Subject: AC servo motor for our belt and screw axes

Hello,

We build linear axes for a large maker of packaging machines. He reopens our prices every January, so we need an AC servo motor with a holding brake and an absolute encoder at €180 ex works or less, 20,000 a year. We assume the usual motor builder's set-up: winding, presses, machining, grinding and potting in house, with suppliers of springs, forgings, castings, powder metal, extrusions, mouldings, circuit boards, magnets and coatings.

Rating: 0.4 kW, 1.27 Nm at 3000 rpm, 3.8 Nm peak, 4000 rpm at most. Our drives run on 380 to 480 V three-phase and give 1.2 A continuous, 3.6 A peak. The belt pulls 500 N at the middle of the shaft end, which also carries a pulley of up to 2 kg. Bearings should last 20,000 hours at rated speed.

Some axes are vertical. The load must stay put when power fails: 3 Nm at standstill, released by 24 V DC ±10%. After a power cut we need the position back without homing, to 20 bits a turn over 4096 turns, with no battery to change.

The motor bolts to our existing plates: 90 mm square flange, four M6 on a 100 mm circle with heads on the motor side, 80 h7 spigot 4 mm high. Shaft end 19 h6, 30 mm usable, tip 35 mm from the face, M6 thread in the end. Motors stand side by side at 100 mm pitch. Behind the face we have 235 mm, and 110 mm from the axis on the cable side, receptacles included. Mass 5 kg at most.

Our cables have M23 (power) and M17 (brake, encoder) plugs. Fitters must be able to turn each outlet by hand through at least 150 degrees.

The machines are hosed down, so IP65, at 0 to 40 °C. Some axes have an oil-filled gearbox on the flange.

Regards,
Purchasing, linear axes

# The design

**What the belt and the drive ask for**

Rated power follows from 1.27 Nm × 314 rad/s = 399 W. The harder mechanical case is the belt. With the pulley it pulls 520 N, 32 mm ahead of the front bearing's centre. The bearings stand 141.5 mm apart, so the front one carries 520 × 173.5 / 141.5 = 638 N.

A 6204, rated at about 12.7 kN, then lasts (12,700 / 638)³ = 7,900 million turns, or 44,000 hours at 3000 rpm. A 6004 at about 9.4 kN would reach some 18,000 hours, which falls short. The belt bends the C45 shaft most in the grinding relief at the front bearing's shoulder, to about 22 MPa on 19.5 mm. Tripled for the notch that is 66 MPa, against some 250 MPa that C45 endures in rotating bending.

**Where the length goes**

From the flange come front bearing, rotor, brake, rear bearing and encoder. The brake could sit behind the rear bearing. It is 37 mm long, though, and the encoder would then hang some 40 mm behind its bearing and wobble with the shaft. Between the bearings, the brake leaves the encoder's seat 5 mm behind the rear one.

**A housing round an 82 mm stator**

The sides are 90 mm apart, and a key must reach the four mounting bolts. Grooves along the corners give it room and leave 2.7 mm of wall outside an 82 mm stator.

A die-cast pot would close the rear at no extra cost. But 1° of draft over 124 mm takes 2.2 mm, most of that wall. The middle is therefore sawn from a 6063-T6 extrusion, which needs no draft and has the grooves and two lead channels from the die. Flange, rear housing and encoder cover are A380 die castings, with about 0.5 mm of stock on most machined faces. The price aim decides this: milling these shapes from bar would spend it on chips.

The stator is 0.08 mm larger than its seat. At 120 °C the housing opens by 82 × 23e-6 × 100 = 0.19 mm, and the stator drops in. When the motor runs hot the grip fades, so the potting also fills the front ends of the channels and keys the stator.

**Twelve coils without a needle**

Needle winding from a 53 mm bore needs open slots and an empty lane in each for the needle. Instead, the teeth form a star, joined at the bore by 0.6 mm bridges. Wound PBT-GF30 bobbins slide on from outside, and the star is pressed into a yoke ring. The bridges leak some flux, which I accept for full slots and quick winding.

Both stacks are 90 stamped sheets of 0.5 mm M400-50A. Each coil has 80 turns of 0.475 mm wire and 1.05 ohm. Four in series lose 3 × 1.2² × 4.2 = 18 W at rated current, cold. I estimate 1.2 Nm per ampere in the air gap. That gives 1.2 / √3 × 419 = 290 V at 4000 rpm, below the lowest mains voltage.

**A rotor that neither cogs nor sheds magnets**

Eight poles against twelve slots cog every 15°, so three rows of magnets are staggered by 5°. One key clocks all three core packs, each by a different notch. At 4000 rpm a 5.6 g magnet pulls outward with 24 N, and a 0.3 mm aramid band holds it: a row of eight stresses it to 8 × 24 / (2π × 0.3 × 15) = 7 MPa, a small part of its strength. The gap over the band is 0.5 mm.

**Holding a vertical load**

A permanent-magnet brake would hold without play. However, its release current has an upper limit as well as a lower one, awkward at ±10%, and its magnet costs money. I use springs and a coil.

Six springs of 62 N press an armature on a bakelite disc. With friction of 0.3 on two faces at 23 mm radius it holds 2 × 0.3 × 370 × 0.023 = 5.1 Nm, and at 0.21 still 3.6 Nm. The estimated pull, hot and at 21.6 V, is 700 N across the 0.15 mm gap.

Yoke and hub are sintered, since grooves and teeth then come from the press. Armature and plate are blanked and ground, because the armature's thickness and the flatness of both set the gap.

**An encoder on a shaft that grows**

The front bearing is fixed, its outer ring bonded into the flange. The rear 6202 slides under a wave spring. Aluminium outgrows the shaft by about 140 × 11e-6 × 60 = 0.09 mm, and tolerances add more.

A rigidly screwed encoder would load its own bearings. This one sits on a 1:10 taper in the shaft, and a 0.2 mm spring plate stops its body turning while it gives along the axis. It is a bought optical multiturn unit, and no battery is wired to it.

**Leads across a closed joint**

Phase and brake leads must pass from the stator housing to the rear end. Loose leads would need slack, folded blind beside the brake. Instead, each set lies in a moulded duct that ends in a keyed socket, and the rear end carries the plugs. A dowel enters 8 mm before home, the register 5.5 mm and the plugs 5 mm, so alignment comes before contact.

**Outlets and water**

The bought receptacles swivel. The power elbow's underside is 73.2 mm from the axis and passes over the brake's, which ends at 72 mm. O-rings of 1.5 mm cord, squeezed 20%, seal the three registers, and others seal the receptacles. Housing and receptacle screws outside them end in blind holes. A lip seal faces the gearbox's oil; without a gearbox it has only its grease.

**Assembly and service**

The potted stator, wired in its housing, receives the rear end with the brake. The rotor comes next, with the flange. It is guided by a mandrel through the rear bearing, with the brake energised so that the hub can find the disc. Encoder and cover follow, then the shaft seal. The encoder can be changed from behind; the brake needs the motor taken apart.

**Check against the request**

- Flange, spigot and shaft end: met, 90 mm square, four 7 mm holes on 100 mm, spigot 80 h7 × 4 mm; shaft 19 h6 × 30 mm, tip at 35 mm, M6 thread.
- Length behind the face: met, 203.5 mm, or 211 mm with the encoder outlet turned rearward, of 235 mm.
- Cable side: met, 96.2 mm of 110 mm. Pitch: met, about 90.2 mm over the heat label, of 100 mm.
- Mass: met, 4.5 kg of 5 kg.
- Outlets: met, M23 and M17 receptacles that turn 310° for power and brake, 180° for the encoder. With its cable plug on, the brake's outlet turns less, since the plug meets the power elbow's neck, but still over 180°, as the neck stands 22 mm from the outlet's axis. Where only 235 mm are free behind the face, the encoder's outlet must be turned before its plug goes on; whether the fitters can work so is still to be asked.
- Belt pull and bearing life: met by calculation, 44,000 hours against 20,000; grease life to be tested.
- Rated and peak torque within 1.2 and 3.6 A, 4000 rpm, and insulation at 480 V: to be tested. I estimate 1.3 and 4.1 Nm.
- Holding 3 Nm: 5.1 Nm calculated; friction and release at 21.6 V to be tested.
- Position: resolution and turns met by the unit's 20 + 12 bits. No battery is fitted; that the count survives a power cut is to be tested.
- IP65, gearbox oil at the shaft seal, the seal's life without it, and temperature at 40 °C ambient: to be tested.
- 20,000 a year: the processes suit it. €180: not costed, which must be done before a price is promised.

The trade-offs are mine. The brake has about 0.8° of play and is for holding, not for repeated stops. Its gap cannot be reset, and it should release only until wear has opened it to about 0.32 mm. The winding has no sensor, so the drive must model its temperature, and cooling relies on the customer's plate. Before release I must ask him about the play, the stops that power cuts will bring and his plates' cooling. If his drives cannot model the winding, it needs a sensor.

design.py (build123d, millimetres) builds the pieces and their assembly, and ends with product, the parts list, where each made piece names the folder of its shop programs. Its other words: bodies: what moves as one, the first standing still; joins: how the copies of a body hold; joints: a tree, each at 0 in the pose drawn; after: joints that move first; loose: taken away before the rest moves; flexible: thin and springy; stops: copies that meet at the end of a range; springs: their two ends; cables: drawn only; order: each copy with the way it comes from, and how far; show: about six seconds of the product at work; stands: false if it is held, hung or bolted down; mounted: what a wall, door or bench holds; in_place: wound, tied or threaded where it sits; yearly: how many are made in a year; spec: the ratings, loads, sizes and flows of such a product; aside: pushed off its place meanwhile; drives: what moves each axis; tools: tool points with their payload. Part 1 of 3:

FILE: design.py
"""AC servo motor, 0.4 kW, shaft height 45, with holding brake and multiturn absolute encoder.

Pieces are built about the motor's axis, z: +z is the shaft end, +x the side of the connectors.
A name that ends in _Z is a station along that axis, measured from the mounting face.
"""
from functools import cache
from math import atan, cos, degrees, hypot, radians, sin, sqrt, tan

from build123d import *


# ---- Outside
FRAME = 90                      # across the crowns of the sides
CROWN_R = 200
CORNER_R = 4
GROOVE_AT, GROOVE_R = 28, 10    # corner grooves, which let a key reach the mounting bolts
EDGE_R = 1.2
BODY_END_Z, COVER_END_Z = -165, -203.5
JOINT_Z = -134                  # between stator housing and rear housing
STOCK = 0.5                     # on die-cast faces that are machined
LEAD = 0.5                      # lead-in chamfers
ROOT_R = 0.6                    # at the feet of cast bosses and ribs
PLAY, COVER_PLAY = 0.04, 0.15   # of a register in its bore, on the diameter; the cover carries no bearing

# ---- Front flange: IEC mounting face, PCD 100, spigot 80 h7
FLANGE_T = 10
BOLT_PCD, BOLT_HOLE = 100, 7
SPIGOT_D, SPIGOT_H = 80, 4
POCKET_R, POCKET_W, POCKET_FLOOR_Z = (26, 37), 21, -2
POCKET_ANGLES = (60, 180, 300)
FRONT_SCREW, NOTCH_W, NOTCH_FLOOR_Z = (38.7, 24), 8.8, -6
SEAL_D, SEAL_W, SEAL_Z = 35, 6, -2.5
FRONT_HUB_R, FRONT_HUB_Z, FRONT_ROOM_R = 27, -23.5, 38.4
FRONT_WEB_Z = -5

# ---- Registers, each with an O-ring of 1.5 cord squeezed 20%
REGISTER_L = 5.5
CORD, GLAND_W, GLAND_DEPTH, GLAND_FROM = 1.5, 2, 1.2, 1.7
COVER_REGISTER_D = 64           # those of flange and rear housing have the stator's diameter
DOWEL_AT, DOWEL_D, DOWEL_L, DOWEL_PLAY = (38.6, -23), 3, 16, 0.2    # clocks the rear housing before its register and plugs meet

# ---- Bearings (bore, outside, width) and their rings (groove diameter, groove width, thickness, height)
FRONT_BEARING, FRONT_BEARING_Z = (20, 47, 14), -19     # 6204, fixed
REAR_BEARING, REAR_BEARING_Z = (15, 35, 11), -159      # 6202, floating
SHAFT_RING = (19, 1.3, 1.2, 2.6)        # DIN 471, 20
FRONT_RING = (49.5, 1.85, 1.75, 4.4)    # DIN 472, 47
REAR_RING = (37, 1.6, 1.5, 3.4)         # DIN 472, 35
FRONT_BORE_D = FRONT_BEARING[1] + 0.02  # H7; the outer ring is bonded in against its shoulder
REAR_BORE_D = REAR_BEARING[1] + 0.02    # G6; the outer ring slides, and an O-ring in the seat keeps it from creeping round
WAVE_GAP, WAVE_T = 2, 0.5       # 90 N of preload
FLOAT = 0.8                     # before the rear bearing: 0.1 of growth with heat and 0.6 of added tolerances

# ---- Stator: 12 teeth on a bridged star, pressed into a yoke ring
SHEET, SHEETS = 0.5, 90
STACK = SHEET * SHEETS
STACK_Z = -80                   # rear face of both stacks
TEETH = 12
STATOR_D, STATOR_BORE, SHRINK_FIT = 82, 53, 0.08
HOUSING_BORE = 76
TOOTH_W, TOOTH_TIP, TOOTH_FIT = 6.5, 37, 0.02
BRIDGE, SHOE_BACK, SHOE_W = 0.6, 28.1, 11.6
YOKE_FLAT = 36.2
BOBBIN_WALL, BOBBIN_PLAY = 0.8, 0.1
BOBBIN_END_PLAY = 0.4           # a stack's length strays by half a sheet
POST_W, POST_TOP = 6, 33.5      # carries the board; from the middle of the stack
TERMINAL_X, TERMINAL_W, TERMINAL_SPAN = 25.9, 8.6, (28.5, 31.5)     # block for two pins on the inner cheek; its span is from the middle of the stack
START_SLOT = 1                  # in that cheek: the coil's first turn comes in by it, clear of the later layers
PIN_AT, PIN_D, PIN_L, PIN_SEAT, PIN_FIT = (27.4, 2.6), 1, 7, 2.3, 0.01     # a light fit; the pins hold by a knurl
WIRE, TURNS = 0.475, 80         # of a coil
COIL_CLEAR = 0.35               # from the middle of the slot
LINER_T, LINER_LEG, LINER_L = 0.2, 2.5, STACK + 7   # 3.5 mm of creepage from wire to iron, and two layers between phases
BOARD_D, BOARD_BORE, BOARD_T = 74, 46, 1.6
BOARD_Z = STACK_Z + STACK / 2 - POST_TOP - BOARD_T
BOARD_TAB = (39, 13)            # reach and width; it runs in the phase leads' channel and clocks the stator
PIN_HOLE, PHASE_HOLE, PHASE_PAD_PITCH = 1.3, 1.2, 4.7
RESIN_Z = (-95, -24.5)          # the potting covers the board and its joints
MANDREL_STEP_Z, MANDREL_TIP_D = -85, 44     # its mandrel has the stator's bore up to this step, and is drawn out to the front

# ---- Rotor: 8 poles in three staggered rows
POLES, ROWS, STAGGER = 8, 3, 5
CORE_D, CORE_BORE, CORE_FIT = 45, 24, 0.03
MAGNET_T, MAGNET_L, MAGNET_ARC, BOND = 3.15, 14.7, 38, 0.05
MAGNET_R = CORE_D / 2 + BOND + MAGNET_T
CORE_RIB_W, CORE_RIB_H = 2.6, 0.8           # between the magnets, which they locate
CORE_KEY = dict(w=4, length=40, seat=2.5, room=1.8)     # DIN 6885 A; clocks the three packs
NOTCH_ANGLES = [(row - 1) * (3 * 360 / POLES - STAGGER) for row in range(ROWS)]     # each pack takes the key in another notch, which staggers its row
BAND_T = 0.3
BALANCE_D, BALANCE_T = 50, 4
BALANCE_BORE = CORE_BORE - 0.03     # tighter than the packs: the rings have no key, and grow more than the shaft

# ---- Shaft: end 19 h6 x 30 with a DIN 332 DR M6 centre
SHAFT_D, SHAFT_TIP_Z, SHAFT_END_L = 19, 35, 30
SHOULDER_EDGE = 0.1             # the shoulder is square, for a pulley to seat on
END_THREAD, END_THREAD_L = 6, 16
COLLAR_D, WAIST_D, NECK_D, STUB_D = 27, 23.5, 19.5, 14.5
SHAFT_REAR_Z = -164
SEAT_FIT = 0.01                 # m5 under the bearings
TAPER_D, TAPER_L, TAPER = 9.25, 10, 1 / 10  # takes the encoder's cone
BOLT_THREAD_L = 10

# ---- Brake: spring-applied, 24 V to release
BRAKE_D, BRAKE_BORE, BRAKE_PCD = 66, 21, 57
YOKE_Z, YOKE_L, YOKE_SEAT_L = -138, 25, 3
COIL_R, COIL_L = (18, 24.5), 19
SPOOL_WALL, SPOOL_L = 0.8, 18.5
LEAD_HOLE, LEAD_HOLE_R, LEAD_HOLE_ANGLE = 3.5, 21.4, 45
AIR_GAP, ARMATURE_T, DISC_T, PLATE_T = 0.15, 4.8, 5, 2.3
ARMATURE_Z = YOKE_Z + YOKE_L + AIR_GAP
DISC_Z = ARMATURE_Z + ARMATURE_T
PLATE_Z = DISC_Z + DISC_T
DISC_D, LINING_BORE, LINING_RELIEF = 50, 42.4, 0.8  # the disc rubs only outside this bore, which is also the plate's
DISC_BOSS_D, DISC_BOSS_L = 40.6, 13                 # carries the spline; from the disc's rear face
SPACER_D, SPACER_BORE, SPACER_L = 6, 3.2, AIR_GAP + ARMATURE_T + DISC_T
SPACER_SLOT, SCREW_SLOT, SLOT_END_PLAY = 6.2, 7, 0.3
MOUNT_ANGLES, SPACER_ANGLES, SPRING_ANGLES = (60, 180, 300), (0, 120, 240), range(30, 360, 60)
SPRING_D, SPRING_WIRE, SPRING_COILS, SPRING_FREE = 5.5, 1, 8, 18.6
SPRING_POCKET_D, SPRING_POCKET_L = 6, 14
SPRING_FITTED = SPRING_POCKET_L + AIR_GAP   # 62 N each: 5.1 N m on two faces at the lining's least friction of 0.3, and still 3.6 N m at 0.21
SPLINE_TEETH, SPLINE_ROOT_D, SPLINE_TIP_D, SPLINE_FLANK = 12, 32, 35.5, 20
SPLINE_PLAY, SPLINE_ROOM, SPLINE_LEAD = 0.06, 0.2, 1.5      # at each flank (0.4 degrees in all), at tips and roots, and the lead-in of hub and disc
HUB_BORE, HUB_L, HUB_Z, HUB_FIT = 20, 16, -104.5, 0.01      # a light fit: the key drives the hub, and a circlip holds it on its shoulder
HUB_KEY = dict(w=6, length=12, seat=3.5, room=2.8)          # DIN 6885 A
KEYWAY_R = 0.4

# ---- Wiring across the housing joint
# Phase and brake leads each lie in a duct of their own, which ends in a keyed socket. The rear end carries the two plugs, and mates them as it goes home.
# Sizes are given for a duct on +x.
PHASE_ANGLE, BRAKE_ANGLE = DUCT_ANGLES = -30, 30
CHANNEL_X, CHANNEL_W = 40, 13.3     # in the stator housing's bore; the potting fills their front ends and keys the stator when heat eases its fit
DUCT_X, DUCT_WALL = BRAKE_D / 2 + 0.5, 0.9
DUCT_Z = RESIN_Z[0] - 1                     # its front end, clear of the level to which the resin is poured
DUCT_STEP_Z, DUCT_LOW_X = -127.5, 37        # behind this step its walls are low, and enter the rear housing's register
DUCT_WINDOW = (-121, -116)                  # lets the brake connector's leads in
CONTACT_X, CONTACT_PITCH = 35, 3.5
LEAD_SOCKET_Z, LEAD_SOCKET_T = -131, 3
LEAD_SOCKET_BODY, LEAD_SOCKET_NOSE = (11, 5), (10, 9)       # width and length
LEAD_PLUG_L, LEAD_PLUG_DEPTH, LEAD_PLUG_WALL, LEAD_PLUG_EAR_T = 10, 6, 0.7, 2
LEAD_PLUG_Z = YOKE_Z - SPACER_L - LEAD_PLUG_EAR_T           # its back; the brake's plug stands on a fourth spacer behind the yoke
LEAD_PLUG_W = LEAD_SOCKET_NOSE[0] + 2 * (LEAD_PLUG_WALL + 0.1)
GUIDE_X, GUIDE_Z, GUIDE_W, GUIDE_L = 34, -144, 4, 7         # a rib of the rear housing at each side of a plug: its inner end, its top, and its foot's size
GUIDE_PLAY, GUIDE_DRAFT, GUIDE_LEAD = 0.15, 2, 1.2          # the play is at the plug's back; the rounded top leads it in

# ---- Rear housing
REAR_L = JOINT_Z - BODY_END_Z
RECESS_W, RECESS_FLOOR, RECESS_L = 31, 42.6, 27
REAR_SCREW, REAR_SINK_D, REAR_SINK = (38.3, 22.6), 7.4, 4.5
REAR_ROOM_R, BULKHEAD, REAR_HUB_R, REAR_HUB_Z = 38.5, 3.5, 21, -145
COLLAR_BORE_R = 29.3            # inside the cover's register
EARTH_AT, EARTH_Z = (28, 3.5), -152

# ---- Encoder, its torque plate and its cover
ENCODER_D, ENCODER_L, ENCODER_SHAFT_D, ENCODER_PCD = 35, 26, 10, 29
ENCODER_BOLT_Z = -191
PLUG, PLUG_R, PLUG_SEAT = (6, 8, 7), 11, 3  # in a socket on the encoder's back
STRIP_T, STRIP_R, STRIP_STEP = 0.2, 0.8, 3
ENCODER_BOSS_D, ENCODER_BOSS_H = 5, 1.2     # the torque plate touches only these two bosses, so that its ring gives both ways by more than FLOAT
STRIP_Z = BODY_END_Z - STRIP_STEP - STRIP_T
ENCODER_Z = STRIP_Z - ENCODER_BOSS_H
WING_W, WING_BEND, WING_END, WING_SCREW, WING_SLOT, STRIP_BORE = 14, 18, 27.5, 24, 8, 22
WING_CORNER_R = 2
CAP_R, CAP_EDGE_R, CAP_DRAFT, COVER_WALL = 20.2, 2, 2, 2
RIDGE_R, RIDGE_W = 21.8, 28
PAD_WALL, RIB_WALL, RIB_GAP = 4, 8.3, 12.6  # under the connector, and at the two ribs that take its screws
SKIRT_R, SKIRT_L, EAR_R, EAR_T, COVER_PCD = 34.6, 8.7, 3.6, 4, 76

# ---- Angled connectors on 25 mm flanges: station, pad, reach from the axis, barrel, its length, swivel, pins
POWER = dict(z=-147, pad=45, top=96.2, d=23, length=34, swivel=310, pins=4)
BRAKE = dict(z=-115.5, pad=44.3, top=72, d=17, length=20, swivel=310, pins=2)
SIGNAL = dict(z=-187, pad=28, top=60, d=17, length=24, swivel=180, pins=8)
SOCKET_W, SOCKET_T, SOCKET_PITCH, SOCKET_HOLE, SOCKET_ORING = 25, 2.2, 19.8, 13, 16
SOCKET_THREAD_L = 4.6           # blind, since the screws lie outside the O-ring
PAD_W, PAD_EDGE = 28, SOCKET_W / 2 + 0.3

# ---- Labels and shipping net
LABEL_Z, LABEL_SIDE, LABEL_OFF_CENTRE, FILM = -93.5, 27, -3.3, 0.15
RATING_Z, RATING_SIZE = -55, (30, 50)
NET_L, NET_T, NET_STRANDS, NET_MESH = 34, 1.5, 14, 10
NET_OFF = SHAFT_END_L + 10      # it is pulled off before use

CLEAR = {2.5: 2.9, 3: 3.4, 4: 4.5}
PITCH = {2.5: 0.45, 3: 0.5, 4: 0.7, 6: 1}
THREAD_L = {2.5: 6, 3: 7, 4: 14}    # blind threads; each is drilled three pitches deeper


def polar(r, angle):
    return r * cos(radians(angle)), r * sin(radians(angle))


def pinwheel(x, y):
    return [(x, y), (-y, x), (-x, -y), (y, -x)]


def turned(points, angle):
    c, s = polar(1, angle)
    return [(p[0] * c - p[1] * s, p[0] * s + p[1] * c, *p[2:]) for p in points]


def slope(height, angle):
    return height * tan(radians(angle))


BOLTS = pinwheel(*polar(BOLT_PCD / 2, 45))
FRONT_SCREWS, REAR_SCREWS = pinwheel(*FRONT_SCREW), pinwheel(*REAR_SCREW)
COVER_SCREWS = pinwheel(*polar(COVER_PCD / 2, 45))
SOCKET_SCREWS = pinwheel(SOCKET_PITCH / 2, SOCKET_PITCH / 2)
MOUNT_SCREWS = [polar(BRAKE_PCD / 2, a) for a in MOUNT_ANGLES]
SPACERS = [polar(BRAKE_PCD / 2, a) for a in SPACER_ANGLES]
SPRINGS = [polar(BRAKE_PCD / 2, a) for a in SPRING_ANGLES]
WING_SCREWS = [(0, WING_SCREW), (0, -WING_SCREW)]
ENCODER_SCREWS = [(ENCODER_PCD / 2, 0), (-ENCODER_PCD / 2, 0)]
PHASE_PLUG_SCREW, BRAKE_PLUG_SCREW = [polar(BRAKE_PCD / 2, a) for a in DUCT_ANGLES]
TOOTH_ANGLES = [k * 360 / TEETH for k in range(TEETH)]
UP, DOWN = (0, 0, 1), (0, 0, -1)


def outline(points, plane=Plane.XZ):
    """A closed outline through (u, v) or (u, v, corner radius); on XZ it is a section to revolve."""
    with BuildSketch(plane) as sketch:
        Polygon(*[p[:2] for p in points], align=None)
        for radius in sorted({p[2] for p in points if len(p) == 3}):
            corners = [p for p in points if p[2:] == (radius,)]
            fillet([v for v in sketch.vertices() if any(hypot(v.X - p[0], v.Y - p[1]) < 1e-6 for p in corners)], radius)
    return sketch.sketch


def ring_section(bore, outside, z0, z1, edge=0):
    r0, r1 = bore / 2, outside / 2
    if not edge:
        return outline([(r0, z0), (r1, z0), (r1, z1), (r0, z1)])
    return outline([(r0, z0 + edge), (r0 + edge, z0), (r1 - edge, z0), (r1, z0 + edge), (r1, z1 - edge), (r1 - edge, z1), (r0 + edge, z1), (r0, z1 - edge)])


def drafted(sketch, height, angle, edge=0):
    """Prisms from a level sketch, up or down by height, that narrow by the draft angle; edge rounds their far end."""
    prisms = []
    for face in sketch.faces():
        prism = Solid.extrude(face, (0, 0, height))
        walls = [f for f in prism.faces() if abs(f.normal_at().Z) < 0.5]
        prism = prism.draft(walls, Plane(face.center(), z_dir=(0, 0, height)), angle)
        prisms.append(prism.fillet(edge, prism.faces().sort_by(Axis.Z)[-1 if height > 0 else 0].edges()) if edge else prism)
    return prisms


def inside_corners(part, within=lambda middle: True):
    """The sharp hollow edges whose middle is within a region."""
    normals = {}
    for face in part.faces():
        for edge in face.edges():
            if within(edge @ 0.5):
                normals.setdefault(edge, []).append(face.normal_at(edge @ 0.5))
    breaks = {edge: pair[0] - pair[-1] for edge, pair in normals.items()}
    return [edge for edge, step in breaks.items() if step.length > 0.3 and part.is_inside(edge @ 0.5 + step * 0.03)]


@cache
def blind_thread(d, depth):
    """A tapped hole below z = 0, with the rest of its tap drill's hole."""
    core, drilled = (d - PITCH[d]) / 2, depth + 3 * PITCH[d]
    return Solid.revolve(outline([(0, 0), (d / 2, 0), (d / 2, -depth), (core, -depth), (core, -drilled), (0, -drilled - slope(core, 20))]).face(), 360, Axis.Z)


def drilled_hole(d, depth):
    """A blind hole below z = 0 that ends in the drill's point."""
    return Solid.revolve(outline([(0, 0), (d / 2, 0), (d / 2, -depth), (0, -depth - slope(d / 2, 20))]).face(), 360, Axis.Z)


def register(d, root, way, play=PLAY):
    """From root to tip, the turned outside of a register with its O-ring gland; way is +1 or -1 along z."""
    r, bottom = (d - play) / 2, d / 2 - GLAND_DEPTH
    steps = [(r, 0), (r, GLAND_FROM), (bottom, GLAND_FROM), (bottom, GLAND_FROM + GLAND_W), (r, GLAND_FROM + GLAND_W), (r, REGISTER_L - LEAD), (r - LEAD, REGISTER_L)]
    return [(x, root + way * z) for x, z in steps]


def pad_plane(socket, origin_z):
    """A connector's pad in a piece whose origin lies at origin_z; the plane's x points to the rear."""
    return Plane((socket["pad"], 0, socket["z"] - origin_z), (0, 0, -1), (1, 0, 0))


def crowned_square(grow=0):
    r, back = CROWN_R + grow, CROWN_R - FRAME / 2
    corner = (sqrt(2 * r * r - back * back) - back) / 2
    corners = pinwheel(corner, corner)
    with BuildSketch() as sketch:
        with BuildLine():
            for k in range(4):
                RadiusArc(corners[k - 1], corners[k], -r)
        make_face()
    return sketch.sketch


def body_section(pad=0):
    """The section of the housings: crowned sides, corner grooves and, if asked, a connector pad."""
    with BuildSketch() as sketch:
        add(crowned_square())
        with GridLocations(2 * GROOVE_AT + FRAME, 2 * GROOVE_AT + FRAME, 2, 2):
            RectangleRounded(FRAME, FRAME, GROOVE_R, mode=Mode.SUBTRACT)
        fillet([v for v in sketch.vertices() if hypot(v.X, v.Y) > BOLT_PCD / 2], EDGE_R)
        if pad:
            RectangleRounded(pad, PAD_W, EDGE_R, align=(Align.MIN, Align.CENTER))
    return sketch.sketch


# ================================================================ Housings

FRONT_BORE = [  # from the rear of the hub to the seal's shoulder
    (FRONT_BORE_D / 2 + LEAD, FRONT_HUB_Z), (FRONT_BORE_D / 2, FRONT_HUB_Z + LEAD), (FRONT_BORE_D / 2, FRONT_BEARING_Z + FRONT_BEARING[2]),
    (21, FRONT_BEARING_Z + FRONT_BEARING[2]), (20.3, -4.3), (16, -4.3), (16, SEAL_Z)]
SEAL_BORE = [(SEAL_D / 2 + LEAD, SPIGOT_H), (SEAL_D / 2, SPIGOT_H - LEAD), (SEAL_D / 2, SEAL_Z)]


def shoulder_pockets(inner, skin, spans, spare=None):
    """Pockets that lighten the shoulders of each side, outside the radius inner; spans run along the side, and spare is a place that stays solid."""
    with BuildSketch() as pockets:
        for start, end in spans:
            with PolarLocations(0, 4):
                with Locations((FRAME / 2 - 2, (start + end) / 2)):
                    Rectangle(0.3 * FRAME, end - start)
        add(crowned_square(-skin), mode=Mode.INTERSECT)
        Circle(inner, mode=Mode.SUBTRACT)
        if spare:
            with Locations(spare):
                Rectangle(20, 9, mode=Mode.SUBTRACT)
        fillet(pockets.vertices(), 0.8)
    return pockets.sketch


@cache
def flange_casting():
    front, back, hub_end = SPIGOT_H + STOCK, -FLANGE_T - STOCK, FRONT_HUB_Z - STOCK
    spigot, ring, ring_end = SPIGOT_D / 2 + STOCK, STATOR_D / 2 + STOCK, back - REGISTER_L
    with BuildPart() as casting:
        with BuildSketch(Plane.XY.offset(back)) as plate:
            add(crowned_square())
            fillet(plate.vertices(), CORNER_R)
        add(drafted(plate.sketch, FLANGE_T + 2 * STOCK, 1))
        revolve(outline([(0, front), (spigot, front), (spigot + 0.15, STOCK), (ring + 0.2, back), (ring, ring_end), (0, ring_end)]), Axis.Z)
        # Room for the end windings, the bearing's hub and its cored bore
        revolve(outline([(0, FRONT_WEB_Z), (FRONT_ROOM_R - 0.4, FRONT_WEB_Z, 0.6), (FRONT_ROOM_R, ring_end), (0, ring_end)]), Axis.Z, mode=Mode.SUBTRACT)
        revolve(outline([(0, FRONT_WEB_Z), (FRONT_HUB_R + 0.5, FRONT_WEB_Z), (FRONT_HUB_R, hub_end), (0, hub_end)]), Axis.Z)
        revolve(outline([(0, front), (17.1, front), (16.75, SEAL_Z + STOCK, 0.4), (15.5, SEAL_Z + STOCK), (15.35, FRONT_WEB_Z), (19.1, FRONT_WEB_Z), (19.4, 0, 0.8), (21.3, 0, 0.8),
                         (21.6, FRONT_WEB_Z - STOCK), (22.5, FRONT_WEB_Z - STOCK, 0.6), (23.2, hub_end), (0, hub_end)]), Axis.Z, mode=Mode.SUBTRACT)
        # Three pockets in the spigot
        with BuildSketch(Plane.XY.offset(front)) as pockets:
            with PolarLocations(0, 3, POCKET_ANGLES[0]):
                Rectangle(FRAME, POCKET_W, align=(Align.MIN, Align.CENTER))
            Circle(POCKET_R[1], mode=Mode.INTERSECT)
            Circle(POCKET_R[0], mode=Mode.SUBTRACT)
            fillet(pockets.vertices(), 1.2)
        add(drafted(pockets.sketch, POCKET_FLOOR_Z - front, 3, 0.6), mode=Mode.SUBTRACT)
        # From behind, three hollows between them and pockets in the shoulders
        with BuildSketch(Plane.XY.offset(FRONT_WEB_Z)) as hollows:
            Circle(FRONT_ROOM_R - 1.1)
            Circle(FRONT_HUB_R + 0.6, mode=Mode.SUBTRACT)
            with PolarLocations(0, 3, POCKET_ANGLES[0]):
                Rectangle(FRAME, POCKET_W + 6, align=(Align.MIN, Align.CENTER), mode=Mode.SUBTRACT)
            fillet(hollows.vertices(), 1.5)
        add(drafted(hollows.sketch, STOCK - FRONT_WEB_Z, 3, 0.6), mode=Mode.SUBTRACT)
        with BuildSketch(Plane.XY.offset(back)) as shoulders:
            add(shoulder_pockets(ring + 0.4, 1.7, [(1 - GROOVE_AT, -12), (12, 18)]))
        add(drafted(shoulders.sketch, 7, 2.5), mode=Mode.SUBTRACT)
        # Screw notches and cored bolt holes
        with BuildSketch(Plane.XY.offset(STOCK)) as notches:
            with PolarLocations(0, 4):
                with Locations((FRONT_SCREW[0] + NOTCH_W / 2, FRONT_SCREW[1])):
                    SlotCenterToCenter(NOTCH_W, NOTCH_W)
        add(drafted(notches.sketch, NOTCH_FLOOR_Z - STOCK, 3, 0.5), mode=Mode.SUBTRACT)
        with BuildSketch(Plane.XY.offset(STOCK)) as pins:
            with Locations(*BOLTS):
                Circle(BOLT_HOLE / 2 - 0.3)
        add(drafted(pins.sketch, back - STOCK, 3), mode=Mode.SUBTRACT)
    return casting.part


def make_front_flange():
    r, ring_end = SPIGOT_D / 2, -FLANGE_T - REGISTER_L
    with BuildPart() as flange:
        add(flange_casting())
        revolve(outline([(0, SPIGOT_H), (r - LEAD, SPIGOT_H), (r, SPIGOT_H - LEAD), (r, 0), (FRAME, 0), (FRAME, 10), (0, 10)]), Axis.Z, mode=Mode.SUBTRACT)
        revolve(outline([(FRAME, -FLANGE_T), *register(STATOR_D, -FLANGE_T, -1), (33, ring_end), (33, FRONT_HUB_Z), (0, FRONT_HUB_Z), (0, -30), (FRAME, -30)]), Axis.Z, mode=Mode.SUBTRACT)
        revolve(outline([(0, FRONT_HUB_Z), *FRONT_BORE, *SEAL_BORE[::-1], (0, SPIGOT_H)]), Axis.Z, mode=Mode.SUBTRACT)
        revolve(ring_section(0, FRONT_RING[0], FRONT_BEARING_Z - FRONT_RING[1], FRONT_BEARING_Z), Axis.Z, mode=Mode.SUBTRACT)
        with Locations(*BOLTS):
            Hole(BOLT_HOLE / 2)
        with Locations(*FRONT_SCREWS):
            Hole(CLEAR[4] / 2)
    return flange.part


HOUSING_L = -FLANGE_T - JOINT_Z
STATOR_SEAT = [(STATOR_D / 2 + LEAD, 0), (STATOR_D / 2, -2 * LEAD), (STATOR_D / 2, STACK_Z + FLANGE_T)]
REAR_SEAT = [(STATOR_D / 2 + LEAD, -HOUSING_L), (STATOR_D / 2, 2 * LEAD - HOUSING_L), (STATOR_D / 2, REGISTER_L + 0.3 - HOUSING_L)]
DOWEL_DRILL = (DOWEL_D - 0.2, DOWEL_L / 2 + 1)  # before reaming


def channelled_bore(less=0):
    with BuildSketch() as bore:
        Circle(HOUSING_BORE / 2 - less)
        for angle in DUCT_ANGLES:
            Rectangle(CHANNEL_X - less, CHANNEL_W - 2 * less, angle, align=(Align.MIN, Align.CENTER))
        fillet([v for v in bore.vertices() if abs(v.Y) > 1], 0.4)
    return bore.sketch


def make_stator_housing():
    """Origin at its front end."""
    pad = pad_plane(BRAKE, -FLANGE_T)
    with BuildPart() as housing:
        extrude(body_section(), HOUSING_L, dir=DOWN)
        extrude(channelled_bore(), HOUSING_L, dir=DOWN, mode=Mode.SUBTRACT)
        for seat in STATOR_SEAT, REAR_SEAT:
            revolve(outline([(0, seat[0][1]), *seat, (0, seat[-1][1])]), Axis.Z, mode=Mode.SUBTRACT)
        with Locations(*FRONT_SCREWS, *[Location((x, y, -HOUSING_L), (180, 0, 0)) for x, y in REAR_SCREWS]):
            add(blind_thread(4, THREAD_L[4]), mode=Mode.SUBTRACT)
        with Locations(Location((*DOWEL_AT, -HOUSING_L), (180, 0, 0))):
            add(drilled_hole(*DOWEL_DRILL), mode=Mode.SUBTRACT)
            Hole(DOWEL_D / 2, DOWEL_L / 2)
        # Flat for the brake connector
        with BuildSketch(pad):
            Rectangle(PAD_W, FRAME)
        extrude(amount=2, mode=Mode.SUBTRACT)
        with BuildSketch(pad):
            Circle(SOCKET_HOLE / 2)
        extrude(amount=-10, mode=Mode.SUBTRACT)
        with Locations(*[pad.location * Pos(p) for p in SOCKET_SCREWS]):
            add(blind_thread(2.5, SOCKET_THREAD_L), mode=Mode.SUBTRACT)
    return housing.part


REAR_RING_Z = REAR_BEARING_Z - WAVE_GAP
CREEP_RING_Z = REAR_BEARING_Z + REAR_BEARING[2] / 2
CREEP_GLAND = (REAR_BEARING[1] + 2 * GLAND_DEPTH, CREEP_RING_Z - GLAND_W / 2 - JOINT_Z, CREEP_RING_Z + GLAND_W / 2 - JOINT_Z)
DOWEL_HOLE = (DOWEL_D + DOWEL_PLAY, DOWEL_L / 2 + 1)
REAR_BORE = [(REAR_BORE_D / 2 + LEAD, -REAR_L), (REAR_BORE_D / 2, LEAD - REAR_L), (REAR_BORE_D / 2, REAR_BEARING_Z + REAR_BEARING[2] + FLOAT - JOINT_Z)]
YOKE_SEAT = [((BRAKE_D + PLAY) / 2 + LEAD, YOKE_Z + YOKE_SEAT_L - JOINT_Z), ((BRAKE_D + PLAY) / 2, YOKE_Z + YOKE_SEAT_L - LEAD - JOINT_Z), ((BRAKE_D + PLAY) / 2, YOKE_Z - JOINT_Z)]


@cache
def rear_casting():
    back, floor, hub_end, lip = -REAR_L - STOCK, BULKHEAD - REAR_L, REAR_HUB_Z - JOINT_Z, REAR_BORE[-1][1] - STOCK
    ring, ring_end, collar = STATOR_D / 2 + STOCK, REGISTER_L + STOCK, COVER_REGISTER_D / 2 + STOCK
    with BuildPart() as casting:
        with BuildSketch(Plane.XY.offset(STOCK)) as body:
            add(body_section(POWER["pad"] + 0.7))
        add(drafted(body.sketch, back - STOCK, 0.7))
        revolve(outline([(0, STOCK), (ring + 0.2, STOCK), (ring, ring_end), (0, ring_end)]), Axis.Z)
        revolve(outline([(COLLAR_BORE_R - 0.6, back), (collar + 0.2, back), (collar, back - REGISTER_L), (COLLAR_BORE_R - 0.2, back - REGISTER_L)]), Axis.Z)
        # Ramped recess in the two sides
        for side in 1, -1:
            sections = [(back, RECESS_FLOOR, RECESS_W / 2), (RECESS_L / 2 - REAR_L, RECESS_FLOOR + 0.4, RECESS_W / 2 - 0.4), (RECESS_L - REAR_L, FRAME / 2, RECESS_W / 2 - 0.8)]
            loft([outline([(-w, side * y), (w, side * y), (w + 1.5, side * (y + 3)), (-w - 1.5, side * (y + 3))], Plane.XY.offset(z)) for z, y, w in sections], ruled=True, mode=Mode.SUBTRACT)
        # Wiring room round the bearing's hub
        revolve(outline([(0, ring_end), (REAR_ROOM_R, ring_end), (REAR_ROOM_R - 0.7, floor, 1.5), (REAR_HUB_R + 0.6, floor, 1.5), (REAR_HUB_R, hub_end),
                         (15.5, hub_end), (15.4, lip), (16.6, lip), (17.2, back), (0, back)]), Axis.Z, mode=Mode.SUBTRACT)
        # Three pillars for the brake, ribbed to the hub, and bosses for the blind threads
        with BuildSketch(Plane.XY.offset(floor)) as pillars:
            with PolarLocations(BRAKE_PCD / 2 + 4.2, 3, MOUNT_ANGLES[0]):
                SlotCenterToCenter(8.4, 7)
        add(drafted(pillars.sketch, YOKE_SEAT[0][1] - floor, 1.1))
        with BuildSketch(Plane.XY.offset(floor)) as ribs:
            with PolarLocations(REAR_HUB_R + 2.5, 3, MOUNT_ANGLES[0]):
                Rectangle(8, 3.6)
        add(drafted(ribs.sketch, hub_end - 2 - floor, 2))
        with BuildSketch(Plane.XY.offset(floor)) as bosses:
            with Locations(*COVER_SCREWS, *WING_SCREWS):
                Circle(3.5)
        add(drafted(bosses.sketch, 7.5, 3))
        for place, top in (EARTH_AT, EARTH_Z), (PHASE_PLUG_SCREW, LEAD_PLUG_Z):
            with BuildSketch(Plane.XY.offset(floor)) as boss:
                with Locations(place):
                    Circle(3.7)
            add(drafted(boss.sketch, top - JOINT_Z - floor, 3))
        # Two ribs keep each lead plug from turning on its screw, and in line with its socket
        beside = (LEAD_PLUG_W + GUIDE_W) / 2 + GUIDE_PLAY - slope(LEAD_PLUG_Z - JOINT_Z - floor, GUIDE_DRAFT)
        with BuildSketch(Plane.XY.offset(floor)) as guides:
            for angle in DUCT_ANGLES:
                with Locations(*turned([(GUIDE_X + GUIDE_L / 2, side * beside) for side in (1, -1)], angle)):
                    SlotOverall(GUIDE_L, GUIDE_W, angle)
        add(drafted(guides.sketch, GUIDE_Z - JOINT_Z - floor, GUIDE_DRAFT, GUIDE_LEAD))
        fillet(inside_corners(casting.part, lambda p: REAR_HUB_R - 1 < hypot(p.X, p.Y) < REAR_ROOM_R and p.Z > floor - 0.1), ROOT_R)
        # The shoulders are cored from both ends, and so are the screws' holes
        with BuildSketch(Plane.XY.offset(STOCK)) as front_cores:
            add(shoulder_pockets(ring + 0.4, 1.9, [(-25.5, -13), (13, 18.5)], DOWEL_AT))
        add(drafted(front_cores.sketch, -11, 1.5), mode=Mode.SUBTRACT)
        with BuildSketch(Plane.XY.offset(back)) as rear_cores:
            add(shoulder_pockets(REAR_ROOM_R + 1.5, 2.3, [(-25.3, -13), (13, 17.3)]))
            Rectangle(RECESS_W + 6, 2 * FRAME, mode=Mode.SUBTRACT)
        add(drafted(rear_cores.sketch, 18.5, 1.2), mode=Mode.SUBTRACT)
        for z, depth in (STOCK, -REAR_L / 2), (back, REAR_L / 2):
            with BuildSketch(Plane.XY.offset(z)) as pins:
                with Locations(*REAR_SCREWS):
                    Circle(CLEAR[4] / 2 - 0.1)
            add(drafted(pins.sketch, depth, 1.5), mode=Mode.SUBTRACT)
    return casting.part


def make_rear_housing():
    """Origin at its joint with the stator housing."""
    pad, collar_end = pad_plane(POWER, JOINT_Z), -REAR_L - REGISTER_L
    with BuildPart() as housing:
        add(rear_casting())
        revolve(outline([(FRAME, 0), *register(STATOR_D, 0, 1), (0, REGISTER_L), (0, 10), (FRAME, 10)]), Axis.Z, mode=Mode.SUBTRACT)
        revolve(outline([(0, YOKE_SEAT[0][1]), *YOKE_SEAT, (0, YOKE_SEAT[-1][1])]), Axis.Z, mode=Mode.SUBTRACT)
        revolve(outline([(FRAME, -REAR_L), *register(COVER_REGISTER_D, -REAR_L, -1, COVER_PLAY), (COLLAR_BORE_R, collar_end), (COLLAR_BORE_R, -REAR_L), *REAR_BORE, (0, REAR_BORE[-1][1]), (0, -50), (FRAME, -50)]),
                Axis.Z, mode=Mode.SUBTRACT)
        revolve(ring_section(0, REAR_RING[0], REAR_RING_Z - REAR_RING[1] - JOINT_Z, REAR_RING_Z - JOINT_Z), Axis.Z, mode=Mode.SUBTRACT)
        revolve(ring_section(0, *CREEP_GLAND), Axis.Z, mode=Mode.SUBTRACT)
        with Locations(DOWEL_AT):
            add(drilled_hole(*DOWEL_HOLE), mode=Mode.SUBTRACT)
        with Locations(*[Location((x, y, -REAR_L), (180, 0, 0)) for x, y in REAR_SCREWS]):
            CounterBoreHole(CLEAR[4] / 2, REAR_SINK_D / 2, REAR_SINK)
        with Locations(*[Location((x, y, -REAR_L), (180, 0, 0)) for x, y in COVER_SCREWS + WING_SCREWS]):
            add(blind_thread(3, THREAD_L[3]), mode=Mode.SUBTRACT)
        with Locations(*[(x, y, YOKE_Z - JOINT_Z) for x, y in MOUNT_SCREWS], (*EARTH_AT, EARTH_Z - JOINT_Z), (*PHASE_PLUG_SCREW, LEAD_PLUG_Z - JOINT_Z)):
            add(blind_thread(3, THREAD_L[3]), mode=Mode.SUBTRACT)
        # Pad for the power connector
        with BuildSketch(pad):
            Rectangle(FRAME, FRAME)
        extrude(amount=2, mode=Mode.SUBTRACT)
        with BuildSketch(pad):
            Circle(SOCKET_HOLE / 2)
        extrude(amount=-10, mode=Mode.SUBTRACT)
        with Locations(*[pad.location * Pos(p) for p in SOCKET_SCREWS]):
            add(blind_thread(2.5, SOCKET_THREAD_L), mode=Mode.SUBTRACT)
    return housing.part


COVER_L = BODY_END_Z - COVER_END_Z
COVER_SEAT = [(COVER_REGISTER_D / 2 + LEAD, 0), (COVER_REGISTER_D / 2, -2 * LEAD), (COVER_REGISTER_D / 2, -REGISTER_L - 0.3)]


def cap(less, pad):
    """The cap, or the room in it: round, with a ridge across it that grows into the connector's pad."""
    end, length, edge = less - COVER_L, COVER_L - SKIRT_L, CAP_EDGE_R - less / 2
    barrel = lambda r: outline([(0, end), (r - less, end, edge), (r - less + slope(length, CAP_DRAFT), end + length), (0, end + length)])
    with BuildPart() as solid:
        with BuildSketch(Plane.XY.offset(end)) as ridge:
            with Locations((pad - FRAME / 2, 0)):
                RectangleRounded(FRAME, RIDGE_W - 2 * less, edge + 0.2)
        add(drafted(ridge.sketch, length, -CAP_DRAFT))
        fillet(solid.edges().group_by(Axis.Z)[0], edge)
        beyond = outline([(0, end - 1), (FRAME, end - 1), (FRAME, end + length + 1), (0, end + length + 1)]) - barrel(RIDGE_R)
        revolve(beyond.rotate(Axis.Z, 90), Axis.Z, 180, mode=Mode.SUBTRACT)
        revolve(barrel(CAP_R), Axis.Z)
    return solid.part


@cache
def cover_casting():
    seat, shoulder = COVER_REGISTER_D / 2 - STOCK, COVER_WALL - SKIRT_L
    with BuildPart() as casting:
        add(cap(0, SIGNAL["pad"] + 0.3))
        revolve(outline([(0, STOCK), (SKIRT_R, STOCK), (SKIRT_R - 0.3, -SKIRT_L, 1.5), (0, -SKIRT_L)]), Axis.Z)
        with BuildSketch(Plane.XY.offset(STOCK)) as ears:
            with PolarLocations(COVER_PCD / 2 - 3, 4, 45):
                SlotCenterToCenter(6, 2 * EAR_R)
        add(drafted(ears.sketch, -EAR_T - STOCK, 3))
        revolve(outline([(0, STOCK), (seat + 0.2, STOCK), (seat - 0.2, shoulder, 0.6), (0, shoulder)]), Axis.Z, mode=Mode.SUBTRACT)
        with BuildSketch(Plane.XY.offset(-COVER_L)) as ribs:
            with Locations(*[(SIGNAL["pad"] - RIB_WALL + RIDGE_W / 2, side * (RIB_GAP + RIDGE_W) / 2) for side in (1, -1)]):
                RectangleRounded(RIDGE_W, RIDGE_W, 2.2)
        add(cap(COVER_WALL, SIGNAL["pad"] - PAD_WALL) - drafted(ribs.sketch, COVER_L, 1.5), mode=Mode.SUBTRACT)
        fillet(inside_corners(casting.part), ROOT_R)
    return casting.part


def make_encoder_cover():
    """Origin at its open end."""
    pad = pad_plane(SIGNAL, BODY_END_Z)
    with BuildPart() as cover:
        add(cover_casting())
        revolve(outline([(0, 2), (FRAME, 2), (FRAME, 0), *COVER_SEAT, (0, COVER_SEAT[-1][1])]), Axis.Z, mode=Mode.SUBTRACT)
        with Locations(*COVER_SCREWS):
            Hole(CLEAR[3] / 2)
        # Pad for the encoder connector
        with BuildSketch(pad):
            with Locations((-PAD_EDGE, 0)):
                Rectangle(FRAME, FRAME, align=(Align.MIN, Align.CENTER))
        extrude(amount=2, mode=Mode.SUBTRACT)
        with BuildSketch(pad):
            Circle(SOCKET_HOLE / 2)
        extrude(amount=-PAD_WALL - 1, mode=Mode.SUBTRACT)
        with Locations(*[pad.location * Pos(p) for p in SOCKET_SCREWS]):
            add(blind_thread(2.5, SOCKET_THREAD_L), mode=Mode.SUBTRACT)
    return cover.part


# ================================================================ Rotor

COLLAR_Z, CORE_END_Z = STACK_Z + STACK + BALANCE_T, STACK_Z - BALANCE_T
FRONT_SEAT_Z, REAR_SEAT_Z = FRONT_BEARING_Z + FRONT_BEARING[2], REAR_BEARING_Z + REAR_BEARING[2]
SHOULDER_Z = SHAFT_TIP_Z - SHAFT_END_L
FRONT_SEAT_D, REAR_SEAT_D = FRONT_BEARING[0] + SEAT_FIT, REAR_BEARING[0] + SEAT_FIT
TRACK_D = FRONT_BEARING[0] - 0.03   # the seal's track, which the bearing passes
CORE_SEAT_D, HUB_SEAT_D = CORE_BORE + CORE_FIT, HUB_BORE + HUB_FIT
RELIEF_W, RELIEF = 1.5, 0.25        # run-out for the grinding wheel at each shoulder
RELIEFS = [(SHAFT_D, SHOULDER_Z), (FRONT_SEAT_D, FRONT_BEARING_Z), (HUB_SEAT_D, HUB_Z + HUB_L - RELIEF_W), (REAR_SEAT_D, REAR_SEAT_Z - RELIEF_W)]
CENTRE_D, REAR_CENTRE_D = 9.6, 10   # 60 degree centres, between which it is ground
MIDDLE_Z = STACK_Z + STACK / 2
HUB_SEAT_Z = HUB_Z - 3              # the seat goes on behind the hub, for its circlip
CIRCLIP_GROOVES = [FRONT_SEAT_Z, HUB_Z - SHAFT_RING[1]]
KEYSEATS = [(HUB_KEY, HUB_BORE / 2 - HUB_KEY["seat"], HUB_Z + HUB_L / 2), (CORE_KEY, CORE_BORE / 2 - CORE_KEY["seat"], MIDDLE_Z)]   # key, floor, station


def shaft_front(stock=0):
    """From the tip to the collar, with stock on the diameters that are ground."""
    end, track, seat = SHAFT_D / 2 + stock, TRACK_D / 2 + stock, FRONT_SEAT_D / 2 + stock
    return [(SHAFT_D / 2 - 1, SHAFT_TIP_Z), (end, SHAFT_TIP_Z - 1 - stock), (end, SHOULDER_Z), (TRACK_D / 2 - SHOULDER_EDGE, SHOULDER_Z), (track, SHOULDER_Z - SHOULDER_EDGE - stock),
            (track, FRONT_SEAT_Z + 0.5), (seat, FRONT_SEAT_Z + 0.2), (seat, FRONT_BEARING_Z), (COLLAR_D / 2 - LEAD, FRONT_BEARING_Z), (COLLAR_D / 2, FRONT_BEARING_Z - LEAD), (COLLAR_D / 2, COLLAR_Z)]


def shaft_rear(stock=0):
    """From the rear end to the collar; each seat begins with a lead-in."""
    seat, hub, core = REAR_SEAT_D / 2 + stock, HUB_SEAT_D / 2 + stock, CORE_SEAT_D / 2 + stock
    return [(STUB_D / 2 - LEAD, SHAFT_REAR_Z), (STUB_D / 2, SHAFT_REAR_Z + LEAD), (STUB_D / 2, REAR_BEARING_Z - 1), (seat, REAR_BEARING_Z), (seat, REAR_SEAT_Z),
            (NECK_D / 2 - 0.3, REAR_SEAT_Z), (NECK_D / 2, REAR_SEAT_Z + 0.3), (NECK_D / 2, HUB_SEAT_Z - 1), (hub, HUB_SEAT_Z), (hub, HUB_Z + HUB_L),
            (WAIST_D / 2 - 0.3, HUB_Z + HUB_L), (WAIST_D / 2, HUB_Z + HUB_L + 0.3), (WAIST_D / 2, CORE_END_Z - 1), (core, CORE_END_Z), (core, COLLAR_Z), (COLLAR_D / 2, COLLAR_Z)]


TAPER_BORE = [(TAPER_D / 2, SHAFT_REAR_Z), ((TAPER_D - TAPER * TAPER_L) / 2, SHAFT_REAR_Z + TAPER_L)]


def make_shaft():
    with BuildPart() as shaft:
        revolve(outline([(0, SHAFT_TIP_Z), *shaft_front(), *shaft_rear()[-2::-1], (0, SHAFT_REAR_Z)]), Axis.Z)
        for z in CIRCLIP_GROOVES:
            revolve(ring_section(SHAFT_RING[0], COLLAR_D, z, z + SHAFT_RING[1]), Axis.Z, mode=Mode.SUBTRACT)
        for d, z in RELIEFS:
            revolve(ring_section(d - 2 * RELIEF, COLLAR_D, z, z + RELIEF_W), Axis.Z, mode=Mode.SUBTRACT)
        with Locations((0, 0, SHAFT_TIP_Z)):
            add(blind_thread(END_THREAD, END_THREAD_L), mode=Mode.SUBTRACT)
        revolve(outline([(0, SHAFT_TIP_Z), (CENTRE_D / 2, SHAFT_TIP_Z), (0, SHAFT_TIP_Z - slope(CENTRE_D / 2, 60))]), Axis.Z, mode=Mode.SUBTRACT)
        revolve(outline([(0, SHAFT_REAR_Z), (REAR_CENTRE_D / 2, SHAFT_REAR_Z), (0, SHAFT_REAR_Z + slope(REAR_CENTRE_D / 2, 60))]), Axis.Z, mode=Mode.SUBTRACT)
        revolve(outline([(0, SHAFT_REAR_Z), *TAPER_BORE, (0, TAPER_BORE[1][1])]), Axis.Z, mode=Mode.SUBTRACT)
        with Locations(Location((0, 0, TAPER_BORE[1][1]), (180, 0, 0))):
            add(blind_thread(4, BOLT_THREAD_L), mode=Mode.SUBTRACT)
        for key, floor, z in KEYSEATS:
            with BuildSketch(Plane.YZ.offset(floor)):
                with Locations((0, z)):
                    SlotOverall(key["length"], key["w"], rotation=90)
            extrude(amount=key["w"], mode=Mode.SUBTRACT)
    return shaft.part


def keyway_points(key, bore):
    """A keyway on +x with round corners; it begins inside the bore."""
    start, end, w = bore / 2 - 2, bore / 2 + key["room"], key["w"] / 2 + 0.015
    return [(start, -w, KEYWAY_R), (end, -w, KEYWAY_R), (end, w, KEYWAY_R), (start, w, KEYWAY_R)]


CORE_NOTCHES = [turned(keyway_points(CORE_KEY, CORE_BORE), angle) for angle in NOTCH_ANGLES]


def ribbed_core():
    with BuildSketch() as core:
        Circle(CORE_D / 2)
        with PolarLocations(CORE_D / 2, POLES, 180 / POLES):
            RectangleRounded(2 * CORE_RIB_H, CORE_RIB_W, 0.3)
    return core.sketch


def make_rotor_lamination():
    with BuildPart() as sheet:
        extrude(ribbed_core(), SHEET, dir=UP)
        Hole(CORE_BORE / 2)
        for notch in CORE_NOTCHES:
            extrude(outline(notch, Plane.XY), SHEET, dir=UP, mode=Mode.SUBTRACT)
    return sheet.part


def make_balance_ring():
    with BuildPart() as ring:
        Cylinder(BALANCE_D / 2, BALANCE_T, align=(Align.CENTER, Align.CENTER, Align.MIN))
        Hole(BALANCE_BORE / 2)
        chamfer(ring.edges().group_by(Axis.Z)[-1].sort_by(SortBy.RADIUS)[0], LEAD)
    return ring.part


def make_magnet():
    with BuildPart() as magnet:
        revolve(ring_section(CORE_D + 2 * BOND, 2 * MAGNET_R, -MAGNET_L / 2, MAGNET_L / 2).rotate(Axis.Z, -MAGNET_ARC / 2), Axis.Z, MAGNET_ARC)
    return magnet.part


def make_magnet_band():
    with BuildPart() as band:
        revolve(ring_section(2 * MAGNET_R, 2 * (MAGNET_R + BAND_T), 0, STACK), Axis.Z)
    return band.part


# ================================================================ Stator

def star_points():
    """The outside of a tooth lamination; a bridge joins each shoe to the next."""
    back = STATOR_BORE / 2 + BRIDGE
    half = [(TOOTH_TIP + TOOTH_FIT, TOOTH_W / 2, 0.4), (SHOE_BACK, TOOTH_W / 2), (SHOE_BACK, SHOE_W / 2, 0.4), (sqrt(back ** 2 - (SHOE_W / 2 + 0.3) ** 2) + 0.02, SHOE_W / 2 + 0.3)]
    tooth = [(p[0], -p[1], *p[2:]) for p in half[::-1]] + half
    return [p for angle in TOOTH_ANGLES for p in turned(tooth, angle)]


def yoke_points():
    """The inside of a yoke lamination: twelve flats, each with a notch for its tooth."""
    w = TOOTH_W / 2 + TOOTH_FIT
    side = [(YOKE_FLAT, -w), (TOOTH_TIP, -w, 0.3), (TOOTH_TIP, w, 0.3), (YOKE_FLAT, w), (YOKE_FLAT, slope(YOKE_FLAT, 180 / TEETH), 0.5)]
    return [p for angle in TOOTH_ANGLES for p in turned(side, angle)]


def make_tooth_lamination():
    with BuildPart() as sheet:
        extrude(outline(star_points(), Plane.XY), SHEET, dir=UP)
        Hole(STATOR_BORE / 2)
    return sheet.part


def make_yoke_lamination():
    with BuildPart() as sheet:
        with BuildSketch():
            Circle((STATOR_D + SHRINK_FIT) / 2)
            add(outline(yoke_points(), Plane.XY), mode=Mode.SUBTRACT)
        extrude(amount=SHEET)
    return sheet.part


# A bobbin lies on the tooth along +x, about the middle of the stack.
BOBBIN_X = (SHOE_BACK + BOBBIN_PLAY, YOKE_FLAT - BOBBIN_PLAY)
WINDOW = (TOOTH_W + 2 * BOBBIN_PLAY, STACK + 2 * BOBBIN_END_PLAY)
TUBE_R = WINDOW[0] / 2 + BOBBIN_WALL + 0.1
CHEEK_RISE, CHEEK_ROOT_R = 0.2, 0.3     # draft of the cheeks' inner faces, and the radius at their foot
GATE_RECESS = 0.5
COIL_X = (BOBBIN_X[0] + BOBBIN_WALL + 0.1 + LINER_T, BOBBIN_X[1] - BOBBIN_WALL - 0.1 - LINER_T)
PINS = [(PIN_AT[0], -PIN_AT[1]), PIN_AT]
PIN_Z = PIN_SEAT - TERMINAL_SPAN[1]     # floor of their holes
START_Z = -WINDOW[1] / 2 - TUBE_R - CHEEK_ROOT_R    # floor of the slot


def slot_half_width(x, clear):
    return slope(x, 180 / TEETH) - clear


def racetrack(x, r):
    with BuildSketch(Plane.YZ.offset(x)) as sketch:
        SlotCenterToCenter(WINDOW[1], 2 * r, rotation=90)
    return sketch.sketch


def start_slot():
    with BuildPart() as slot:
        flare = START_SLOT / 2 + 0.2
        section = [(-START_SLOT / 2, START_Z), (START_SLOT / 2, START_Z), (flare, -TERMINAL_SPAN[1]), (-flare, -TERMINAL_SPAN[1])]
        extrude(outline(section, Plane.YZ.offset(TERMINAL_X)), COIL_X[0] - TERMINAL_X, dir=(1, 0, 0))
    return slot.part

def make_bobbin():
    terminal = lambda x0, x1: Solid.make_box(x1 - x0, TERMINAL_W, TERMINAL_SPAN[1] - TERMINAL_SPAN[0], Plane((x0, -TERMINAL_W / 2, -TERMINAL_SPAN[1])))
    with BuildPart() as bobbin:
        extrude(racetrack(BOBBIN_X[0], TUBE_R), BOBBIN_X[1] - BOBBIN_X[0])
        for x, way in zip(BOBBIN_X, (1, -1)):
            r = slot_half_width(min(x, x + way * BOBBIN_WALL), COIL_CLEAR)
            roof = [(x, -r), (x + way * BOBBIN_WALL, -r), (x + way * (BOBBIN_WALL + CHEEK_RISE), 0), (x + way * BOBBIN_WALL, r), (x, r)]
            cheek = extrude(outline(roof, Plane.XY), POST_TOP, both=True, mode=Mode.PRIVATE)
            shape = extrude(racetrack(x, r), 2 * way, dir=(1, 0, 0), mode=Mode.PRIVATE)
            if way < 0:     # the outer cheek has the board's post at one end and a flat for the gate at the other
                shape += Solid.make_box(2, POST_W, POST_TOP, Plane((x - 2, -POST_W / 2, -POST_TOP)))
                shape -= Solid.make_box(2, 2 * r, 1, Plane((x - 2, -r, WINDOW[1] / 2 + r - GATE_RECESS)))
            else:
                shape += terminal(x, x + 2)
            add(cheek & shape)
        fillet(inside_corners(bobbin.part, lambda p: abs(p.Z) < -START_Z), CHEEK_ROOT_R)
        add(terminal(TERMINAL_X, BOBBIN_X[0]))
        add(start_slot(), mode=Mode.SUBTRACT)
        with Locations(*[(x, y, -TERMINAL_SPAN[1]) for x, y in PINS]):
            Hole((PIN_D - PIN_FIT) / 2, PIN_SEAT)
        with BuildSketch(Plane.YZ.offset(BOBBIN_X[0])) as window:
            Rectangle(*WINDOW)
        extrude(amount=BOBBIN_X[1] - BOBBIN_X[0], taper=-0.6, mode=Mode.SUBTRACT)
    return bobbin.part


def make_terminal_pin():
    """Origin at the end that is pressed in; the other is pointed, to find its hole in the board."""
    r = PIN_D / 2
    with BuildPart() as pin:
        revolve(outline([(0, 0), (r - 0.15, 0), (r, -0.3), (r, 0.6 - PIN_L), (0.15, -PIN_L), (0, -PIN_L)]), Axis.Z)
    return pin.part


def make_coil():
    """Its first turn comes from one pin through the bobbin's slot, and its last goes over the cheek to the other."""
    x, y = PIN_AT
    wrap, behind = -TERMINAL_SPAN[1] - 1, BOBBIN_X[0] + WIRE
    start = [(x + 0.4, 0.65 - y, wrap), (behind, 0, wrap), (behind, 0, START_Z - WIRE), (COIL_X[0] + 1, 0, START_Z - WIRE)]
    finish = [(x + 0.75, y, wrap), (COIL_X[0] + 1, y, wrap), (COIL_X[0] + 2.5, y, wrap + 3)]
    with BuildPart() as coil:
        loft([racetrack(x, slot_half_width(x, COIL_CLEAR)) for x in COIL_X], ruled=True)
        extrude(racetrack(COIL_X[0], TUBE_R), COIL_X[1] - COIL_X[0], mode=Mode.SUBTRACT)
        chamfer([edge for face in coil.faces().filter_by(Axis.X) for wire in face.inner_wires() for edge in wire.edges()], CHEEK_ROOT_R)
        for run in start, finish:
            with BuildLine() as path:
                FilletPolyline(*run, radius=WIRE)
            with BuildSketch(Plane(run[0], z_dir=Vector(run[1]) - Vector(run[0]))):
                Circle(WIRE / 2)
            sweep(path=path.wire())
        with BuildSketch(Plane.XY.offset(wrap)):    # three turns round each pin
            with Locations(*PINS):
                Circle(PIN_D / 2 + WIRE + 0.05)
                Circle(PIN_D / 2 + 0.02, mode=Mode.SUBTRACT)
        extrude(amount=1.5 * WIRE, both=True)
    return coil.part


def make_slot_liner():
    """Folded paper over one flank of a coil; its two legs lie between the winding and the bobbin's cheeks."""
    x0, x1 = COIL_X
    y0, y1 = (slot_half_width(x, COIL_CLEAR) for x in COIL_X)
    rim = lambda x: (x, slot_half_width(x, COIL_CLEAR - LINER_T))
    section = [(x0, y0 - LINER_LEG), (x0, y0), (x1, y1), (x1, y1 - LINER_LEG), (x1 + LINER_T, y1 - LINER_LEG), rim(x1 + LINER_T), rim(x0 - LINER_T), (x0 - LINER_T, y0 - LINER_LEG)]
    with BuildPart() as liner:
        extrude(outline(section, Plane.XY), LINER_L / 2, both=True)
    return liner.part


PIN_PADS = [turned(PINS, angle) for angle in TOOTH_ANGLES]
DUCT_LEAD_X = DUCT_X + DUCT_WALL + 0.9
PHASE_PADS = turned([(DUCT_LEAD_X, k * PHASE_PAD_PITCH) for k in (-1, 0, 1)], PHASE_ANGLE)


def board_shape(grow=0):
    with BuildSketch() as shape:
        Circle(BOARD_D / 2 + grow)
        Rectangle(BOARD_TAB[0] + grow, BOARD_TAB[1] + 2 * grow, PHASE_ANGLE, align=(Align.MIN, Align.CENTER))
        fillet([v for v in shape.vertices() if abs(v.Y) > 1], 1)
        Circle(BOARD_BORE / 2 - grow, mode=Mode.SUBTRACT)
    return shape.sketch


def make_connection_board():
    with BuildPart() as board:
        extrude(board_shape(), BOARD_T, dir=UP)
        with Locations(*[p for pair in PIN_PADS for p in pair]):
            Hole(PIN_HOLE / 2)
        with Locations(*PHASE_PADS):
            Hole(PHASE_HOLE / 2)
    return board.part


def make_potting():
    """Resin, cast under vacuum with the housing standing on its mandrel; origin in the middle of the stack.

    It encloses windings, pins and board.
    """
    skin = 0.05
    rear, front, step, board = (z - MIDDLE_Z for z in (*RESIN_Z, MANDREL_STEP_Z, BOARD_Z))
    stack = STACK / 2 + skin
    with BuildPart() as resin:
        with BuildSketch(Plane.XY.offset(rear)):
            add(channelled_bore(skin))
        extrude(amount=-stack - rear)
        with BuildSketch():
            RegularPolygon(YOKE_FLAT - skin, TEETH, major_radius=False, rotation=180 / TEETH)
            RegularPolygon(SHOE_BACK + skin, TEETH, major_radius=False, rotation=180 / TEETH, mode=Mode.SUBTRACT)
        extrude(amount=stack, both=True)
        revolve(ring_section(0, STATOR_D - 2 * skin, stack, front), Axis.Z)
        revolve(outline([(0, front), (STATOR_BORE / 2, front), (STATOR_BORE / 2, step), (MANDREL_TIP_D / 2, step), (MANDREL_TIP_D / 2, rear), (0, rear)]), Axis.Z, mode=Mode.SUBTRACT)
        with BuildSketch(Plane.XY.offset(board - skin)):
            add(board_shape(skin))
        extrude(amount=BOARD_T + 2 * skin, mode=Mode.SUBTRACT)
        with Locations(*[(x, y, rear) for x, y in PHASE_PADS]):
            Hole(0.85, board - rear)
        with BuildPart(mode=Mode.PRIVATE) as winding:
            flank = [(x, slot_half_width(x, COIL_CLEAR - LINER_T - skin)) for x in (SHOE_BACK, YOKE_FLAT)]
            extrude(outline(flank + [(x, -y) for x, y in flank[::-1]], Plane.XY.offset(-POST_TOP)), POST_TOP + LINER_L / 2 + skin, dir=UP)
            crown = WINDOW[1] / 2
            end_turns = [(x, crown + slot_half_width(x, COIL_CLEAR - skin)) for x in (SHOE_BACK, YOKE_FLAT)]
            revolve(outline([(SHOE_BACK, crown), *end_turns, (YOKE_FLAT, crown)]), Axis((0, 0, crown), (1, 0, 0)))
            with Locations((TERMINAL_X - skin, 0, -POST_TOP)):
                Box(YOKE_FLAT - TERMINAL_X, TERMINAL_W + 2 * skin, POST_TOP - TERMINAL_SPAN[0] + skin, align=(Align.MIN, Align.CENTER, Align.MIN))
            with BuildSketch(Plane.XY.offset(PIN_Z - PIN_L - skin)):
                with Locations(*PINS):
                    Circle(PIN_D / 2 + skin)
            extrude(amount=PIN_L)
        with PolarLocations(0, TEETH):
            add(winding.part, mode=Mode.SUBTRACT)
    return resin.part


# ================================================================ Brake

LEAD_HOLE_AT = polar(LEAD_HOLE_R, LEAD_HOLE_ANGLE)
PLATE_THREAD_L = 9.5


def yoke_compact(stock=0):
    """The yoke as pressed, with stock on its pole faces."""
    bore, r, top, floor = BRAKE_BORE / 2, BRAKE_D / 2, YOKE_L + stock, YOKE_L - COIL_L
    with BuildPart() as yoke:
        revolve(outline([(bore, 0), (r, 0), (r, top), (COIL_R[1], top), (COIL_R[1], floor), (COIL_R[0], floor), (COIL_R[0], top), (bore, top)]), Axis.Z)
        with Locations(*MOUNT_SCREWS):
            Hole(CLEAR[3] / 2, 2 * YOKE_L)
    return yoke.part


def make_brake_yoke():
    with BuildPart() as yoke:
        add(yoke_compact())
        with Locations(*[(x, y, YOKE_L) for x, y in SPRINGS]):
            Hole(SPRING_POCKET_D / 2, SPRING_POCKET_L)
        with Locations(*[(x, y, YOKE_L) for x, y in SPACERS]):
            add(blind_thread(3, PLATE_THREAD_L), mode=Mode.SUBTRACT)
        with Locations(LEAD_HOLE_AT):
            Hole(LEAD_HOLE / 2, YOKE_L)
        with Locations(Location((*BRAKE_PLUG_SCREW, 0), (180, 0, 0))):
            add(blind_thread(3, THREAD_L[3]), mode=Mode.SUBTRACT)
    return yoke.part


SPOOL_R, SPOOL_DRAFT = (COIL_R[0] + 0.1, COIL_R[1] - 0.2), 0.2
SPOOL_CORE_R = SPOOL_R[0] + SPOOL_WALL + SPOOL_DRAFT


def make_brake_spool():
    r0, r1, w = *SPOOL_R, SPOOL_WALL
    with BuildPart() as spool:
        revolve(outline([(r0, 0), (r1, 0), (r1, w), (SPOOL_CORE_R, w + CHEEK_RISE, CHEEK_ROOT_R), (SPOOL_CORE_R, SPOOL_L - w - CHEEK_RISE, CHEEK_ROOT_R),
                         (r1, SPOOL_L - w), (r1, SPOOL_L), (r0 + SPOOL_DRAFT, SPOOL_L)]), Axis.Z)
        with Locations(LEAD_HOLE_AT):
            Hole(LEAD_HOLE / 2, 2)
    return spool.part
